**Hand-over note: hotel group washrooms, double toilet-roll holder**

The customer runs hotels and public washrooms. Single holders run empty between cleaning rounds, so they want a covered double toilet-roll holder, screwed onto the face of a wall or partition. We should plan for 20,000 a year.

What they need:

- **Rolls:** two, each 114 mm long and 114 to 130 mm across, on cores of 38 to 40 mm bore.
- **Room:** at most 350 mm wide and 180 mm high. With the largest rolls in and the covers down, at most 160 mm out from the wall.
- **Fixing:** their drilling jig makes a level pair of holes 105 mm apart for each roll, for 5 mm countersunk screws. The pairs can go anywhere along the wall.
- **Use:** paper tears off with one hand, and the roll must not run on. Drips from above stay off the paper, but the attendant must see how much is left.
- **Refilling:** no tools, and no push over 20 N. A new 130 mm roll goes straight in from the front. Whatever comes off with the empty core must stay in one piece. Covers must fall shut by themselves.
- **Duty:** one refill a day per roll for ten years.
- **Careless hands:** 100 N down or straight out on whatever carries a roll, 100 N from any side on any fixed part that sticks out for that purpose, and 100 N down on the top of the holder.
- **Surroundings:** damp air and daily wiping with ammonia cleaner. It hangs beside chromed taps and should look right there.

We are a washroom-fittings maker with laser cutting, presses, press brakes, welding and polishing. Our usual suppliers do turning, castings, extrusions, plastic and rubber mouldings, wirework, springs, glass, painting, plating and fasteners.

## Design

**What the rolls and the hands ask for**

The 130 mm roll sets the geometry. It hangs on its core, so its middle lies below whatever carries it, and a 40 mm core hangs lower than a 38. The 100 N loads set the structure, and the shorter the lever from the carrier to its fixing, the easier they are.

**Two bays side by side, rolls half sunk**

Two 130 mm rolls one above the other need at least 260 mm of height, against 180 allowed. They go side by side.

A flat plate with arms is the simplest carrier, but each arm must stand about 70 mm out to clear the roll. A closed cabinet would hide the paper. I choose a box with a pocket for each roll. Its front face is 54.5 mm from the wall and the spindle is at 75, so the supports reach only 20.5 mm from face to spindle.

At 75 mm, a 130 mm roll clears the pocket's back by 7 mm. The tight place is the lower lip. The pocket reaches 68 mm below the middle and 65 above, and leaves about 1 mm under a 130 roll on a 40 core, with the spindle's play taken up. At 70 mm out, that roll would rub.

**Two pressings and a skirt**

One pressing for both pockets would leave a strip only 28.6 mm wide between two draws 51.5 mm deep, with both pulling metal from it. Instead, each bay is its own shell, 156.6 mm wide, and one tool makes 40,000 a year. The shell is 0.8 mm 304 stainless, drawn twice with an anneal between, because 4 mm corners are tight at that depth. The pocket's back sweeps round at 45 mm radius, behind the roll. Holes are pierced after drawing.

A skirt of the same steel, but 1.2 mm thick, closes the sides. It is a strip wrapped into a 315.8 x 158.3 mm frame, 50 mm deep, with its welded seam underneath. The shells' rims nest 8 mm inside it for spot welds. At the top rear, a 15 mm return stiffens the edge against a leaning hand, which 0.8 mm sheet might not bear even so.

The wall screws sit in dimples that touch the wall, in the same plane as the skirt's rear edge. Tightening them therefore does not dish the pocket.

**A spindle that shortens**

A bar fixed at one end and about 125 mm long would put 100 x 125 = 12,500 N·mm on its single support. A spindle held at both ends puts at most 100 x 20.5 = 2,050 N·mm on a post, when the load is right beside it. It must then shorten to come out.

Two ABS sleeves telescope over a spring. The spindle is 130 mm long when fitted and 116 when squeezed, and it passes between bosses 120 mm apart. Each 16 mm hub sits 5 mm deep in a 16.5 mm socket. Two barbs on the inner sleeve catch in windows of the outer one after 8 mm of extension, so the spindle stays in one piece.

The spring is 1.3 mm stainless wire, 16.5 mm outside, with 22 coils. Its rate is 70,000 x 1.3⁴ / (8 x 15.2³ x 22) = 0.32 N/mm. From 138 mm free to 114.4 fitted it gives 7.6 N, and 12 N at full squeeze. The sockets have 2 degrees of draft, so even 100 N on one hub pushes it out of its socket with only 100 x tan 2° = 3.5 N, well under 7.6.

At 100 N, the worst bending is in the inner sleeve just outside the outer one's mouth: 100 x 80 x 50 / 130 = 3,080 N·mm over 840 mm³, or about 4 MPa. ABS carries that easily. Moulding also gives the barbs their spring arms, and chrome plating matches the taps.

**Posts**

Four identical posts, 80,000 a year, are zinc die castings with chrome plating. Each stands 31 mm out from the face, cored from the foot, with a slide for the boss and socket. A heel lies in the pocket's mouth and lines the post up, and two screws from behind hold it.

The hardest case is 100 N at the tip, pushing the post away from its pocket. The screws then have only 3.1 mm of lever to the foot's outer edge: 100 x 31 / 3.1 = 1,000 N, or 500 N each. The 0.8 mm face under their heads needs a test.

**A hood that rests on the roll**

Each hood is 1.2 mm 304, bent to 62 mm inside radius, between the 57 and 65 mm radii of the rolls. It weighs about 129 x 124 x 1.2 mm x 7.9 g/cm³ = 150 g. That weight lies on the paper as a light brake and follows the roll down. The straight lower edge is for tearing.

The top edge is curled round a 3 mm stainless rod. The rod enters through the left rim. The right rim then shuts in one end, and the skirt or the other shell the other, so it needs no heads. Cold-worked brass can crack in ammonia, so it is not used here.

Raised 60 degrees, the hood stops on the pocket's upper edge. Its weight is still about 39 mm in front of the hinge, so it falls back. With no spindle fitted, the 124 mm hood lands on the bosses, 120 mm apart, and leaves its lip within reach of a finger.

**Bought parts**

These are eight 2.9 x 9.5 thread-forming screws for the posts and four 5 x 30 countersunk wall screws. The spring is wound to our drawing.

**Order of assembly**

1. Polish the shells and hoods.
2. Hold each hood in its pocket and push the rod through.
3. Nest both shells in the skirt on a flat table, spot-weld the laps every 30 mm, grain the skirt and passivate the box.
4. Screw on the posts from behind. They come after passivating, which would attack zinc.
5. Drop the spring into the outer sleeve and snap in the inner one.
6. On site, lift the hoods, drive the wall screws and fit the rolls.

**Check against the brief**

- **Rolls: met.** There is 5.5 mm free at each end. The margin is thin at 130 mm: about 1 mm to the lip on a 40 core, and about 2 mm to the hood's curl on a 38.
- **Room: met.** It is 315.8 wide, 158.3 high and about 142 out with the largest rolls.
- **Fixing: met.** One level pair per roll at 105 mm, with 5.4 mm holes. The 5 x 30 screws reach 27 mm into the wall, so a thinner partition needs shorter ones.
- **One-hand tearing and no running on: to be tested.** Both depend on the hood's weight and the paper.
- **Drips: missed on rolls over about 116 mm.** They tilt the hood back, by up to about 8 degrees at 130 mm, so water on its rear part can run over the hinge onto the paper. A roll pushed fully to one side can also show about 1 mm beyond the hood. The hinge and the pocket's upper edge must move up and the hood must reach further out, until it slopes forward even on a 130 mm roll, and it must widen to reach over the posts. There is 180 - 158.3 = 21.7 mm of height and about 160 - 142 = 18 mm of depth to spare, but how the hood then comes down on a nearly empty core has to be worked out again. The model that follows still has the low hinge and the small hood, and neither may go into production.
- **Sight of the paper: met.** The roll's ends stay in view from the side, and the lower half of a new roll from the front. The hood sinks over a small roll and hides it from the front, but its slope then shows how little is left.
- **Refilling: met.** The spring needs 12 N, the spindle holds together, and the raised lip stands about 40 mm above the top of a 130 roll.
- **Covers fall shut: met.** The price is that a hood must be held up during a refill.
- **Ten years of refills: to be tested.** Spring stress is low, 8 x 12 x 15.2 / (π x 1.3³) = 210 MPa, but hub and barb wear are unknown.
- **100 N on spindle and posts: to be tested,** for the face under the post screws. On the wall, 100 N down at a post tip gives 100 x 85.5 / 79.15 = 108 N, shared by two screws.
- **100 N on the top: to be tested.** The doubt is at the roots of the return's two end notches, where a 0.8 mm skirt may start to yield at an estimated 75 N. The skirt is therefore 1.2 mm, which adds about 160 g: even if its strength grows only in step with thickness, that gives 75 x 1.2 / 0.8 = 112 N. This is a thin margin for an estimate.
- **Cleaner and damp: to be tested** with the customer's product. Everything exposed is stainless or plated.
- **Look beside chromed taps: met,** with polished and brushed steel, and chrome.

Other weak spots remain. A hood forced against its stop is rated at only 22 N: at 50 N, 50 x 97 / 30 mm³ is already 160 MPa before local peaks. The welded box shuts the hinge rod in, so a bent hood cannot be replaced. At an estimated 1.70 kg without paper, the holder is heavy for its size. Room for a driver is tight round the wall and post screws.

design.py (build123d, millimetres) builds the pieces and their assembly, and ends with product, the parts list, where each made piece names the folder of its shop programs. Its other words: bodies: what moves as one, the first standing still; joins: how the copies of a body hold; joints: a tree, each at 0 in the pose drawn; holds_by: the pair that keeps a setting, or hand, or load; stops: copies that meet at the end of a range; springs: their two ends; order: each copy with the way it comes from, and how far; show: about six seconds of the product at work; stands: false if it is held, hung or bolted down; mounted: what a wall, door or bench holds; prop: only held or worked on; limbs: a latch, tab or flap that bends as part of its piece; carries: the load of its use; yearly: how many are made in a year; spec: the ratings, loads, sizes and flows of such a product.

FILE: design.py
"""Surface-mounted double toilet-roll holder with hinged hoods. The wall is the plane y = 0."""
from math import acos, atan2, degrees, hypot, radians, tan

from build123d import *


# Box: one skirt, and a shell for each bay whose rim nests in it
WIDTH, HEIGHT, SKIRT_DEPTH = 315.8, 158.3, 50
SHEET, SKIRT_SHEET = 0.8, 1.2       # the skirt is thicker than the shells, to bear a leaning hand
EDGE_R = 2.4                        # outside, on the skirt's corners and the shell's rim
LAP, LAP_PLAY = 8, 0.1              # of the rims inside the skirt, for spot welds
RETURN_LENGTH, RETURN_HEIGHT = 284, 15      # folded down at the wall, so that the top bears a leaning hand
RETURN_R, NOTCH = 1.2, 1.5          # inside its fold, and the relief at each end
FACE = 54.5                         # wall to the face of the flange
BEVEL = 3.5
POCKET = 128                        # wide
POCKET_UP, POCKET_DOWN = 65, 68     # from the middle of the bay: 5 taller than wide, as the 130 roll hangs low
MOUTH_R, CORNER_R = 4, 4
POCKET_BACK, TROUGH_R = 3, 45       # wall to the inside of the pocket, and the sweep of its back
WALL_SCREW_PITCH = 105
DIMPLE_D, WALL_HOLE = 10, 5.4       # the cone of a 5 mm countersunk screw

# Hood and its hinge
HOOD_SHEET = 1.2
HOOD_WIDTH = 124
HOOD_FLAT = 23
HOOD_R, HOOD_ARC = 62, 82           # inside
HOOD_LIP, HOOD_CORNER_R = 5, 2      # the straight edge that tears the paper
CURL_R, CURL_ARC = 1.7, 290         # inside, a running fit on the rod
CURL_WIDTH, EAR, EAR_R = 126.5, 4, 0.6  # the curl's ears keep the hood between the pocket's sides
HINGE_OUT, HINGE_UP = 48, 59.5
HOOD_LIFT = 61                      # from a standard roll up to the pocket's top edge
ROD_D, ROD_LENGTH, ROD_CHAMFER = 3, 155, 0.3    # plain wire, shut in by the rims and the skirt
ROD_HOLE = 3.2                      # through the left rim and both sides of the pocket

# Posts
POST_GAP = 125
POST_FOOT, POST_TIP = (11.5, 30), (9.5, 21.5)
POST_CROWN_R, POST_EDGE_R = 30, 2
POST_LENGTH, SOCKET_OUT = 31, 20.5
HEEL = 5                            # follows the pocket's mouth, to seat the post and line it up
BOSS_D, BOSS_GAP = 20, 120          # round the sockets; they stop the hood's fall
SOCKET_D, SOCKET_DEPTH = 16.5, 5    # takes the 16 mm hub of a standard spindle
POST_SCREW_X, POST_SCREW_PITCH = 70.8, 19
PILOT_D, PILOT_DEPTH, POST_HOLE = 2.7, 10, 3.4      # the pilot is 2.6 halfway down the thread, as ST2.9 needs in zinc
HOLLOW, HOLLOW_X, HOLLOW_DEPTH = (12, 5), 1, 26     # cored from the foot
RELIEF_D, RELIEF_DEPTH = 5, 1       # in the socket's floor, clear of the hub's gate scar, which stands up to 0.5 proud
CORE_DRAFT, CORE_EDGE_R = 2, 0.5

# Spindle: telescoping, with the standard 16 mm hubs, for cores of 38 to 40
SPINDLE_D = 28
HUB_D, HUB_LENGTH = 16, 6
NECK_D, NECK_LENGTH = 21.6, 4
SLEEVE_EDGE_R, SLEEVE_ROOT_R = 1, 0.5
OUTER_LENGTH, INNER_LENGTH = 80, 100
SLEEVE_WALL, SLEEVE_DRAFT = 1.8, 0.5
END_DRAFT = 0.1                     # across each shoulder, as the moulds part along the axis
SLEEVE_PLAY = 0.2                   # a side, fully squeezed; the taper opens it to 0.3 as fitted
SQUEEZE, EXTEND = 14, 8             # from the fitted length
ARM_WIDTH, ARM_LENGTH, SLIT = 5, 22, 1.5
BARB_HEIGHT, BARB_LENGTH = 1.1, 4
SPRING_D, SPRING_WIRE, SPRING_COILS, SPRING_FREE = 16.5, 1.3, 22, 138

# Standard paper roll. The largest, 130 across on a core of 38 to 40, clears the pocket's lip by 1 or more and the curl by 2
ROLL_D, ROLL_LENGTH, CORE_D = 114, 114, 38

# Worked out
MID = HEIGHT / 2
SHELL_W, SHELL_H = WIDTH / 2 - SKIRT_SHEET - LAP_PLAY, HEIGHT - 2 * (SKIRT_SHEET + LAP_PLAY)
BAYS = {1: -SHELL_W / 2, 2: SHELL_W / 2}
POST_X = (POST_GAP + POST_FOOT[0]) / 2
SPINDLE_OUT = FACE + SOCKET_OUT
SPINDLE_LENGTH = BOSS_GAP + 2 * SOCKET_DEPTH
TAPER = tan(radians(SLEEVE_DRAFT))
MOUTH_BORE = SPINDLE_D - 2 * SLEEVE_WALL
COLLAR_AT = SPINDLE_LENGTH - OUTER_LENGTH - SQUEEZE
ARM_ROOT = INNER_LENGTH - ARM_LENGTH + SLIT / 2
SPRING_SEAT = HUB_LENGTH + SLEEVE_WALL
SPRING_FITTED = SPINDLE_LENGTH - 2 * SPRING_SEAT
ROLL_FLOAT = (POST_GAP - ROLL_LENGTH) / 2
ROLL_SAG = (CORE_D - SPINDLE_D) / 2
ON_FLOOR = (Align.CENTER, Align.CENTER, Align.MIN)
STAINLESS = "stainless steel 304"


def make_skirt():
    """z runs out from the wall, y up. One strip, butt-welded in the middle of the underside."""
    fold, half = RETURN_R + SKIRT_SHEET, SKIRT_SHEET / 2
    with BuildPart() as skirt:
        with BuildSketch():
            RectangleRounded(WIDTH, HEIGHT, EDGE_R)
            offset(amount=-SKIRT_SHEET, mode=Mode.SUBTRACT)
        extrude(amount=SKIRT_DEPTH)
        with BuildSketch(Plane.XZ):
            Rectangle(RETURN_LENGTH, 2 * fold)
            with GridLocations(RETURN_LENGTH + NOTCH, 0, 2, 1):
                SlotCenterToCenter(2 * fold, NOTCH, rotation=90)
        extrude(amount=-MID, mode=Mode.SUBTRACT)
        with BuildSketch(Plane.YZ):
            with BuildLine():
                bend = CenterArc((MID - fold, fold), fold - half, 0, -90)
                Line(bend @ 1, (MID - RETURN_HEIGHT, half))
            trace(line_width=SKIRT_SHEET)
        extrude(amount=RETURN_LENGTH / 2, both=True)
    return skirt.part


def shell_form(inset):
    """All that lies behind the shell's front (inset 0) or behind its back (inset SHEET)."""
    mitre = inset * tan(radians(45 / 2))
    with BuildPart() as pocket:
        with BuildSketch(Plane.YZ) as trough:
            with Locations((-POCKET_DOWN - inset, POCKET_BACK - inset)):
                Rectangle(POCKET_DOWN + POCKET_UP + 2 * inset, 2 * FACE, align=Align.MIN)
            fillet(trough.vertices().group_by(Axis.Y)[0], TROUGH_R + inset)
        extrude(amount=POCKET / 2 + inset, both=True)
        fillet(pocket.faces().filter_by(Axis.X).edges().filter_by_position(Axis.Z, 0, 2 * FACE), CORNER_R + inset)
    with BuildPart() as form:
        with Locations((0, 0, -POCKET_BACK)):
            Box(SHELL_W - 2 * inset, SHELL_H - 2 * inset, POCKET_BACK + FACE - inset, align=ON_FLOOR)
        chamfer(form.edges().group_by(Axis.Z)[-1], BEVEL - inset + mitre)
        fillet(form.edges().filter_by_position(Axis.Z, 0, FACE), EDGE_R - inset)
        add(pocket.part, mode=Mode.SUBTRACT)
        fillet(form.faces().sort_by(Axis.Z)[-1].inner_wires()[0].edges(), MOUTH_R - inset)
        rim, depth = DIMPLE_D / 2 + mitre, POCKET_BACK - SHEET      # the dimples bear on the wall
        with Locations((0, 0, SHEET - inset)), GridLocations(WALL_SCREW_PITCH, 0, 2, 1):
            Cone(rim - depth, rim, depth, align=ON_FLOOR, mode=Mode.SUBTRACT)
    return form.part


def make_shell():
    """z runs out from the wall, y up."""
    front, back = shell_form(0), shell_form(SHEET)
    with BuildPart() as shell:
        add(front)
        add(back, mode=Mode.SUBTRACT)
        with BuildSketch(Plane.XY.offset(SKIRT_DEPTH - LAP)):   # the rim ends inside the skirt
            Rectangle(WIDTH, WIDTH)
            Rectangle(SHELL_W - 2 * BEVEL, SHELL_H - 2 * BEVEL, mode=Mode.SUBTRACT)
        extrude(amount=-FACE, mode=Mode.SUBTRACT)
        with BuildSketch():
            with GridLocations(WALL_SCREW_PITCH, 0, 2, 1):
                Circle(WALL_HOLE / 2)
            with GridLocations(2 * POST_SCREW_X, POST_SCREW_PITCH, 2, 2):
                Circle(POST_HOLE / 2)
        extrude(amount=FACE, mode=Mode.SUBTRACT)
        with Locations((-BEVEL, HINGE_UP, HINGE_OUT)):      # the right rim stays shut
            Cylinder(ROD_HOLE / 2, SHELL_W, rotation=(0, 90, 0), mode=Mode.SUBTRACT)
    return shell.part


def make_hood():
    """The hinge's axis is x; the hood reaches toward -y."""
    curl, arc = CURL_R + HOOD_SHEET / 2, HOOD_R + HOOD_SHEET / 2
    with BuildPart() as hood:
        with BuildSketch(Plane.YZ):
            with BuildLine():
                CenterArc((0, 0), curl, -90, CURL_ARC)
                Line((0, -curl), (-HOOD_FLAT, -curl))
                crown = CenterArc((-HOOD_FLAT, -curl - arc), arc, 90, HOOD_ARC)
                PolarLine(crown @ 1, HOOD_LIP, 180 + HOOD_ARC)
            trace(line_width=HOOD_SHEET)
        extrude(amount=CURL_WIDTH, both=True)
        with BuildSketch() as plan:
            Rectangle(HOOD_WIDTH, 4 * HOOD_R)
            Rectangle(CURL_WIDTH, 2 * EAR)
            fillet(plan.vertices().group_by(Axis.Y)[1], EAR_R)
        extrude(amount=2 * HOOD_R, both=True, mode=Mode.INTERSECT)
        fillet(hood.faces().sort_by(Axis.Z)[0].edges().group_by(SortBy.LENGTH)[0], HOOD_CORNER_R)
    return hood.part


def make_hinge_rod():
    with BuildPart() as rod:
        Cylinder(ROD_D / 2, ROD_LENGTH, align=ON_FLOOR)
        chamfer(rod.edges().filter_by(GeomType.CIRCLE), ROD_CHAMFER)
    return rod.part


def post_seat():
    """The flange and the pocket's mouth, as they lie under a post."""
    with BuildPart() as seat:
        with BuildSketch(Plane.XZ):
            with Locations((POCKET / 2 - POST_X, 0)):
                RectangleRounded(POCKET, POCKET, MOUTH_R, align=(Align.MIN, Align.MAX))
        extrude(amount=POCKET / 2, both=True)
    return seat.part


def make_post():
    """The foot is on z = 0, and the socket opens toward -x."""
    mouth = Plane((BOSS_GAP / 2 - POST_X, 0, SOCKET_OUT), z_dir=(1, 0, 0))
    floor = mouth.offset(SOCKET_DEPTH)
    with BuildPart() as post:
        with BuildSketch(Plane.XY.offset(-HEEL)):
            Rectangle(*POST_FOOT)
        with BuildSketch(Plane.XY.offset(POST_LENGTH + 1)):
            Rectangle(*POST_TIP)
        loft()
        with Locations((0, 0, POST_LENGTH - POST_CROWN_R)):
            Cylinder(POST_CROWN_R, 2 * POST_FOOT[0], rotation=(0, 90, 0), mode=Mode.INTERSECT)
        fillet(post.edges().filter_by_position(Axis.Z, 1, POST_LENGTH + 1), POST_EDGE_R)
        add(post_seat(), mode=Mode.SUBTRACT)
        with BuildSketch(mouth):
            Circle(BOSS_D / 2)
        extrude(amount=SOCKET_DEPTH + 1, taper=-CORE_DRAFT)
        with BuildSketch(floor):
            Circle(SOCKET_D / 2)
        extrude(amount=-SOCKET_DEPTH, taper=-CORE_DRAFT, mode=Mode.SUBTRACT)
        with BuildSketch():
            with Locations((POST_SCREW_X - POST_X, 0)), GridLocations(0, POST_SCREW_PITCH, 1, 2):
                Circle(PILOT_D / 2)
        extrude(amount=PILOT_DEPTH, taper=CORE_DRAFT / 2, mode=Mode.SUBTRACT)
        with BuildSketch(Plane.XY.offset(-1)):
            with Locations((HOLLOW_X, 0)):
                SlotOverall(*HOLLOW, rotation=90)
        extrude(amount=HOLLOW_DEPTH + 1, taper=CORE_DRAFT, mode=Mode.SUBTRACT)
        flats = (post.faces().filter_by(Axis.Z) + post.faces().filter_by(Axis.X)).filter_by_position(Axis.Z, 1, POST_LENGTH)
        fillet(flats.edges(), CORE_EDGE_R)
        with Locations(floor):
            Cone(RELIEF_D / 2, RELIEF_D / 4, RELIEF_DEPTH, align=ON_FLOOR, mode=Mode.SUBTRACT)
    return post.part


# The sleeves lie along z from the hub's end; their outlines are (r, z).
HUB = [(0, 0), (HUB_D / 2, END_DRAFT), (HUB_D / 2, HUB_LENGTH), (NECK_D / 2, HUB_LENGTH + END_DRAFT)]
HUB_BORE = [(0, SLEEVE_WALL), (HUB_D / 2 - SLEEVE_WALL - HUB_LENGTH * TAPER, SLEEVE_WALL), (HUB_D / 2 - SLEEVE_WALL, SPRING_SEAT)]


def nose_radius(z):
    """Outside of the inner sleeve where it follows the outer sleeve's bore."""
    return MOUTH_BORE / 2 - SLEEVE_PLAY - (z - COLLAR_AT) * TAPER


def outer_bore():
    seat, step = NECK_D / 2 - SLEEVE_WALL, SPRING_SEAT + NECK_LENGTH
    return [*HUB_BORE, (seat - NECK_LENGTH * TAPER, SPRING_SEAT), (seat, step),
            (MOUTH_BORE / 2 - (OUTER_LENGTH - step) * TAPER, step),
            (MOUTH_BORE / 2, OUTER_LENGTH - SLEEVE_ROOT_R), (MOUTH_BORE / 2 + SLEEVE_ROOT_R, OUTER_LENGTH)]


def inner_bore():
    mouth = nose_radius(INNER_LENGTH) - SLEEVE_WALL
    return [*HUB_BORE, (mouth - (INNER_LENGTH - SPRING_SEAT) * TAPER, SPRING_SEAT), (mouth, INNER_LENGTH)]


def sleeve_body(outside, bore, edges):
    """Revolves a sleeve, with the listed edges and all inside corners rounded."""
    points = [*outside, *reversed(bore)]
    roots = [b for a, b, c in zip(points, points[1:], points[2:]) if (Vector(b) - a).cross(Vector(c) - b).Z < 0]
    with BuildPart() as body:
        with BuildSketch(Plane.XZ) as section:
            Polygon(*points, align=None)
            for corners, radius in ((edges, SLEEVE_EDGE_R), (roots, SLEEVE_ROOT_R)):
                fillet([section.vertices().sort_by_distance(at)[0] for at in corners], radius)
        revolve(axis=Axis.Z)
    return body.part


def make_outer_sleeve():
    neck = HUB_LENGTH + NECK_LENGTH
    shoulder = (SPINDLE_D / 2, neck + END_DRAFT)
    catch = SPINDLE_LENGTH + EXTEND - INNER_LENGTH + BARB_LENGTH
    window = SQUEEZE + EXTEND + BARB_LENGTH + 1
    body = sleeve_body([*HUB, (NECK_D / 2, neck), shoulder, (SPINDLE_D / 2, OUTER_LENGTH - END_DRAFT)], outer_bore(), [HUB[1], shoulder])
    with BuildPart() as sleeve:
        add(body)
        with BuildSketch(Plane.XZ):     # two windows keep the barbs
            with Locations((0, catch - window / 2)):
                RectangleRounded(ARM_WIDTH + 2 * SLEEVE_ROOT_R, window, SLEEVE_ROOT_R)
        extrude(amount=SPINDLE_D, both=True, mode=Mode.SUBTRACT)
    return sleeve.part


def make_inner_sleeve():
    """Its collar carries the roll, and stops the squeeze on the outer sleeve's mouth."""
    nose, tip = nose_radius(COLLAR_AT), nose_radius(INNER_LENGTH)
    collar, barb, end = COLLAR_AT - SLEEVE_WALL, INNER_LENGTH - BARB_LENGTH, INNER_LENGTH - END_DRAFT
    body = sleeve_body([*HUB, (nose, collar), (SPINDLE_D / 2, collar + END_DRAFT), (SPINDLE_D / 2, COLLAR_AT - END_DRAFT),
                        (nose, COLLAR_AT), (tip, end)], inner_bore(), [HUB[1], HUB[3]])
    with BuildPart() as sleeve:
        with BuildSketch(Plane.XZ):     # two barbs with a lead-in
            Polygon((tip - 1, barb), (tip + BARB_HEIGHT, barb + END_DRAFT), (tip + BARB_HEIGHT, barb + 1), (tip - 0.2, end), align=None)
        revolve(axis=Axis.Z)
        Box(ARM_WIDTH + SLIT, SPINDLE_D, INNER_LENGTH, align=ON_FLOOR, mode=Mode.INTERSECT)
        add(body)
        with BuildSketch(Plane.XZ):     # slits free their arms
            with Locations((0, INNER_LENGTH)), GridLocations(ARM_WIDTH + SLIT, 0, 2, 1):
                SlotOverall(2 * ARM_LENGTH, SLIT, rotation=90)
        extrude(amount=SPINDLE_D, both=True, mode=Mode.SUBTRACT)
    return sleeve.part


def tube(outside, inside, length):
    with BuildPart() as piece:
        with BuildSketch():
            Circle(outside / 2)
            Circle(inside / 2, mode=Mode.SUBTRACT)
        extrude(amount=length)
    return piece.part


def make_spring():
    return tube(SPRING_D, SPRING_D - 2 * SPRING_WIRE, SPRING_FITTED)


def make_paper_roll():
    return tube(ROLL_D, CORE_D, ROLL_LENGTH)


def screw(*outline):
    with BuildPart() as piece:
        with BuildSketch(Plane.XZ):
            Polygon(*outline, align=None)
        revolve(axis=Axis.Z)
    return piece.part


def make_post_screw():
    """Pan-head thread-forming screw, 2.9 x 9.5."""
    return screw((0, -9.5), (0.3, -9.5), (1.45, -7.2), (1.45, 0), (2.75, 0), (2.75, 1.4), (1.8, 2.4), (0, 2.4))


def make_wall_screw():
    """Countersunk screw, 5 x 30."""
    return screw((0, -30), (0.2, -30), (2.5, -24), (2.5, -2.5), (5, 0), (0, 0))


def hood_tilt():
    """Degrees by which a hood has fallen from level when it lies on the roll."""
    to_arc = (HOOD_FLAT, CURL_R + HOOD_SHEET + HOOD_R)
    to_roll = (SPINDLE_OUT - HINGE_OUT, HINGE_UP + ROLL_SAG)
    a, b, c = hypot(*to_arc), hypot(*to_roll), HOOD_R - ROLL_D / 2
    return degrees(atan2(*to_arc) - atan2(*to_roll) + acos((a * a + b * b - c * c) / (2 * a * b)))


def on_wall(x):
    """A frame on the wall at mid-height: z out from the wall, y up."""
    return Location((x, 0, MID), (90, 0, 0))


def along_wall(x, out, up=0, way=1):
    """A frame whose z runs to the right, or to the left."""
    return Location((x, -out, MID + up), (0, 90 * way, 0))


if __name__ == "__main__":
    skirt, shell, hood, rod, post = make_skirt(), make_shell(), make_hood(), make_hinge_rod(), make_post()
    outer, inner, spring, roll = make_outer_sleeve(), make_inner_sleeve(), make_spring(), make_paper_roll()
    post_screw, wall_screw = make_post_screw(), make_wall_screw()
    bays = BAYS.values()
    sides = [on_wall(x) * Rot(0, 0, turn) for x in bays for turn in (180, 0)]
    behind_post = [Location((POST_SCREW_X, k * POST_SCREW_PITCH / 2, FACE - SHEET), (180, 0, 0)) for k in (-1, 1)]
    assembly = Compound(children=[
        on_wall(0) * skirt,  # Skirt-1
        *[on_wall(x) * shell for x in bays],  # Shell
        *[Location((x, -HINGE_OUT, MID + HINGE_UP), (hood_tilt(), 0, 0)) * hood for x in bays],  # Hood
        *[along_wall(x - (ROD_LENGTH + SHEET) / 2, HINGE_OUT, HINGE_UP) * rod for x in bays],  # Hinge rod
        *[side * Pos(POST_X, 0, FACE) * post for side in sides],  # Post
        *[side * place * post_screw for side in sides for place in behind_post],  # Post screw
        *[side * Pos(WALL_SCREW_PITCH / 2, 0, POCKET_BACK) * wall_screw for side in sides],  # Wall screw
        *[along_wall(x - SPINDLE_LENGTH / 2, SPINDLE_OUT) * outer for x in bays],  # Outer sleeve
        *[along_wall(x + SPINDLE_LENGTH / 2, SPINDLE_OUT, way=-1) * inner for x in bays],  # Inner sleeve
        *[along_wall(x - SPRING_FITTED / 2, SPINDLE_OUT) * spring for x in bays],  # Spring
        *[along_wall(x - ROLL_LENGTH / 2, SPINDLE_OUT, -ROLL_SAG) * roll for x in bays],  # Paper roll
    ])

WALL_SCREWS = [f"Wall screw-{k}" for k in range(1, 5)]
product = {
    "name": "Double hooded toilet-roll holder",
    "yearly": 20000,
    "pieces": {
        "Skirt": {"folder": "skirt", "material": STAINLESS, "finish": "brushed stainless steel"},
        "Shell": {"folder": "shell", "material": STAINLESS, "finish": "polished stainless steel"},
        "Hood": {"folder": "hood", "material": STAINLESS, "finish": "polished stainless steel"},
        "Hinge rod": {"folder": "hinge_rod", "material": STAINLESS, "finish": "stainless steel"},
        "Post": {"folder": "post", "material": "zinc", "finish": "chrome"},     # die-casting alloy ZnAl4
        "Outer sleeve": {"folder": "outer_sleeve", "material": "ABS", "finish": "chrome"},
        "Inner sleeve": {"folder": "inner_sleeve", "material": "ABS", "finish": "chrome"},
        "Spring": {"folder": "spring", "material": STAINLESS, "finish": "stainless steel"},
        "Post screw": {"bought": "TAPPING 2.9x9.5", "material": STAINLESS, "finish": "stainless steel"},
        "Wall screw": {"bought": "WOOD 5x30", "material": STAINLESS, "finish": "stainless steel"},
        # tissue wound on a card core
        "Paper roll": {"bought": "toilet paper roll 114 x 114", "material": "card", "finish": "white paper", "inside": "#75686a card",
                       "grams": 130, "prop": True},
    },
    "bodies": {"frame": [], **{f"{body} {n}": [f"{piece}-{n}" for piece in pieces] for n in BAYS for body, pieces in (
        ("hood", ["Hood"]), ("outer", ["Outer sleeve", "Spring"]), ("inner", ["Inner sleeve"]), ("paper", ["Paper roll"]))}},
    "joins": [["Shell-1", "Skirt-1", "weld"], ["Shell-2", "Skirt-1", "weld"], ["Shell-1", "Shell-2", "weld"]],    # spot welds in the laps, 30 apart
    "joints": [joint for n, x in BAYS.items() for joint in (
        # the hood follows the shrinking roll below 0: to -31 on the core, -36 on the spindle, -40 on the posts' bosses
        {"name": f"lift {n}", "type": "hinge", "on": "frame", "moves": f"hood {n}", "at": [x, -HINGE_OUT, MID + HINGE_UP],
         "axis": [-1, 0, 0], "range": [0, HOOD_LIFT], "holds_by": "hand"},
        {"name": f"spindle {n}", "type": "hinge", "on": "frame", "moves": f"outer {n}", "at": [x, -SPINDLE_OUT, MID], "axis": [1, 0, 0]},
        # either sleeve may be pushed in; the spindle then comes out, and opens by EXTEND until its barbs catch
        {"name": f"squeeze {n}", "type": "slide", "on": f"outer {n}", "moves": f"inner {n}", "at": [x, -SPINDLE_OUT, MID],
         "axis": [-1, 0, 0], "range": [0, SQUEEZE]},
        # the roll hangs loose on the spindle, and turns it by friction when paper is pulled
        {"name": f"unroll {n}", "type": "turn-slide", "on": "frame", "moves": f"paper {n}", "at": [x, -SPINDLE_OUT, MID - ROLL_SAG],
         "axis": [1, 0, 0], "range": [-ROLL_FLOAT, ROLL_FLOAT]})],

    "limbs": [{"name": f"{side} barb {n}", "of": f"Inner sleeve-{n}", "axis": [0, 0, k], "range": [0, 3],
               "at": [x + SPINDLE_LENGTH / 2 - ARM_ROOT, k * (nose_radius(ARM_ROOT) - SLEEVE_WALL / 2) - SPINDLE_OUT, MID],
               "box": [[-(ARM_WIDTH + SLIT) / 2, min(0, k * SPINDLE_D), ARM_ROOT], [(ARM_WIDTH + SLIT) / 2, max(0, k * SPINDLE_D), INNER_LENGTH + 1]]}
              for n, x in BAYS.items() for side, k in (("rear", 1), ("front", -1))],

    "stops": [stop for n in BAYS for stop in (
        {"joint": f"lift {n}", "at": 0, "between": [f"Hood-{n}", f"Paper roll-{n}"]},
        {"joint": f"lift {n}", "at": HOOD_LIFT, "between": [f"Hood-{n}", f"Shell-{n}"]},
        {"joint": f"squeeze {n}", "at": 0, "between": [f"Inner sleeve-{n}", f"Post-{2 * n}"]},
        {"joint": f"squeeze {n}", "at": SQUEEZE, "between": [f"Inner sleeve-{n}", f"Outer sleeve-{n}"]})],
    "springs": [{"copy": f"Spring-{n}", "from": [f"outer {n}", [x - SPRING_FITTED / 2, -SPINDLE_OUT, MID]],
                 "to": [f"inner {n}", [x + SPRING_FITTED / 2, -SPINDLE_OUT, MID]]} for n, x in BAYS.items()],
    "order": [
        {"put": ["Skirt-1"]},
        *[step for n in BAYS for step in (
            {"group": f"bay {n}", "steps": [
                {"put": [f"Shell-{n}"]},
                {"put": [f"Hood-{n}"], "from": [0, -1, 0], "travel": 30},
                {"put": [f"Hinge rod-{n}"], "from": [-1, 0, 0], "travel": 170}]},
            {"put": [f"@bay {n}"], "from": [0, -1, 0], "travel": 60})],
        {"put": [f"Post-{k}" for k in range(1, 5)], "path": [[0, -2 * HEEL, 0], [0, 0, -120]]},
        {"put": [f"Post screw-{k}" for k in range(1, 9)], "from": [0, 1, 0], "travel": 70},
        # on site; they go straight in with the hoods held up
        {"put": WALL_SCREWS, "path": [[0, -60, 0], [0, 0, -30], [0, -100, 0]]},
        *[step for n in BAYS for step in (
            {"group": f"refill {n}", "steps": [
                {"put": [f"Outer sleeve-{n}"]},
                {"put": [f"Spring-{n}"], "from": [1, 0, 0], "travel": 90},
                {"put": [f"Inner sleeve-{n}"], "from": [1, 0, 0], "travel": 110},
                {"put": [f"Paper roll-{n}"], "from": [1, 0, 0], "travel": 140}]},
            # it goes in with the hood held up and the spindle squeezed, and springs into the sockets
            {"put": [f"@refill {n}"], "path": [[SOCKET_DEPTH, 0, 0], [0, -150, 0]]})],
    ],
    "show": [{"move": {"lift 1": HOOD_LIFT, "lift 2": HOOD_LIFT}, "seconds": 1.5},
             {"move": {"squeeze 1": SQUEEZE, "squeeze 2": SQUEEZE}, "seconds": 0.7},
             {"move": {"squeeze 1": 0, "squeeze 2": 0}, "seconds": 0.5},
             {"move": {"lift 1": 0, "lift 2": 0}, "seconds": 1.3},
             {"move": {joint: turn for n in BAYS for joint, turn in (
                 (f"unroll {n}.turn", 360), (f"spindle {n}", 360 * CORE_D / SPINDLE_D))}, "seconds": 2}],
    "carries": [{"on": [f"Outer sleeve-{n}", f"Inner sleeve-{n}"], "newtons": 100} for n in BAYS] + [{"on": ["Skirt-1"], "newtons": 100}],
    "stands": False,
    "mounted": ["Shell-1", "Shell-2", *WALL_SCREWS],
    "spec": {"size": [WIDTH, None, HEIGHT], "mates": [[f"Shell-{n}", f"holes {WALL_SCREW_PITCH}"] for n in BAYS],
             # a hood is rated for 22 N, and takes a set if forced against its stop with over 50; the rest is a careless hand
             "loads": [*[{"joint": f"{joint} {n}", "newtons": force} for n in BAYS for joint, force in (("lift", 22), ("squeeze", 100))],
                       {"on": "Post-1", "newtons": 100, "way": [1, 0, 0]}, {"on": "Post-4", "newtons": 100, "way": [0, 0, -1]}]},
}
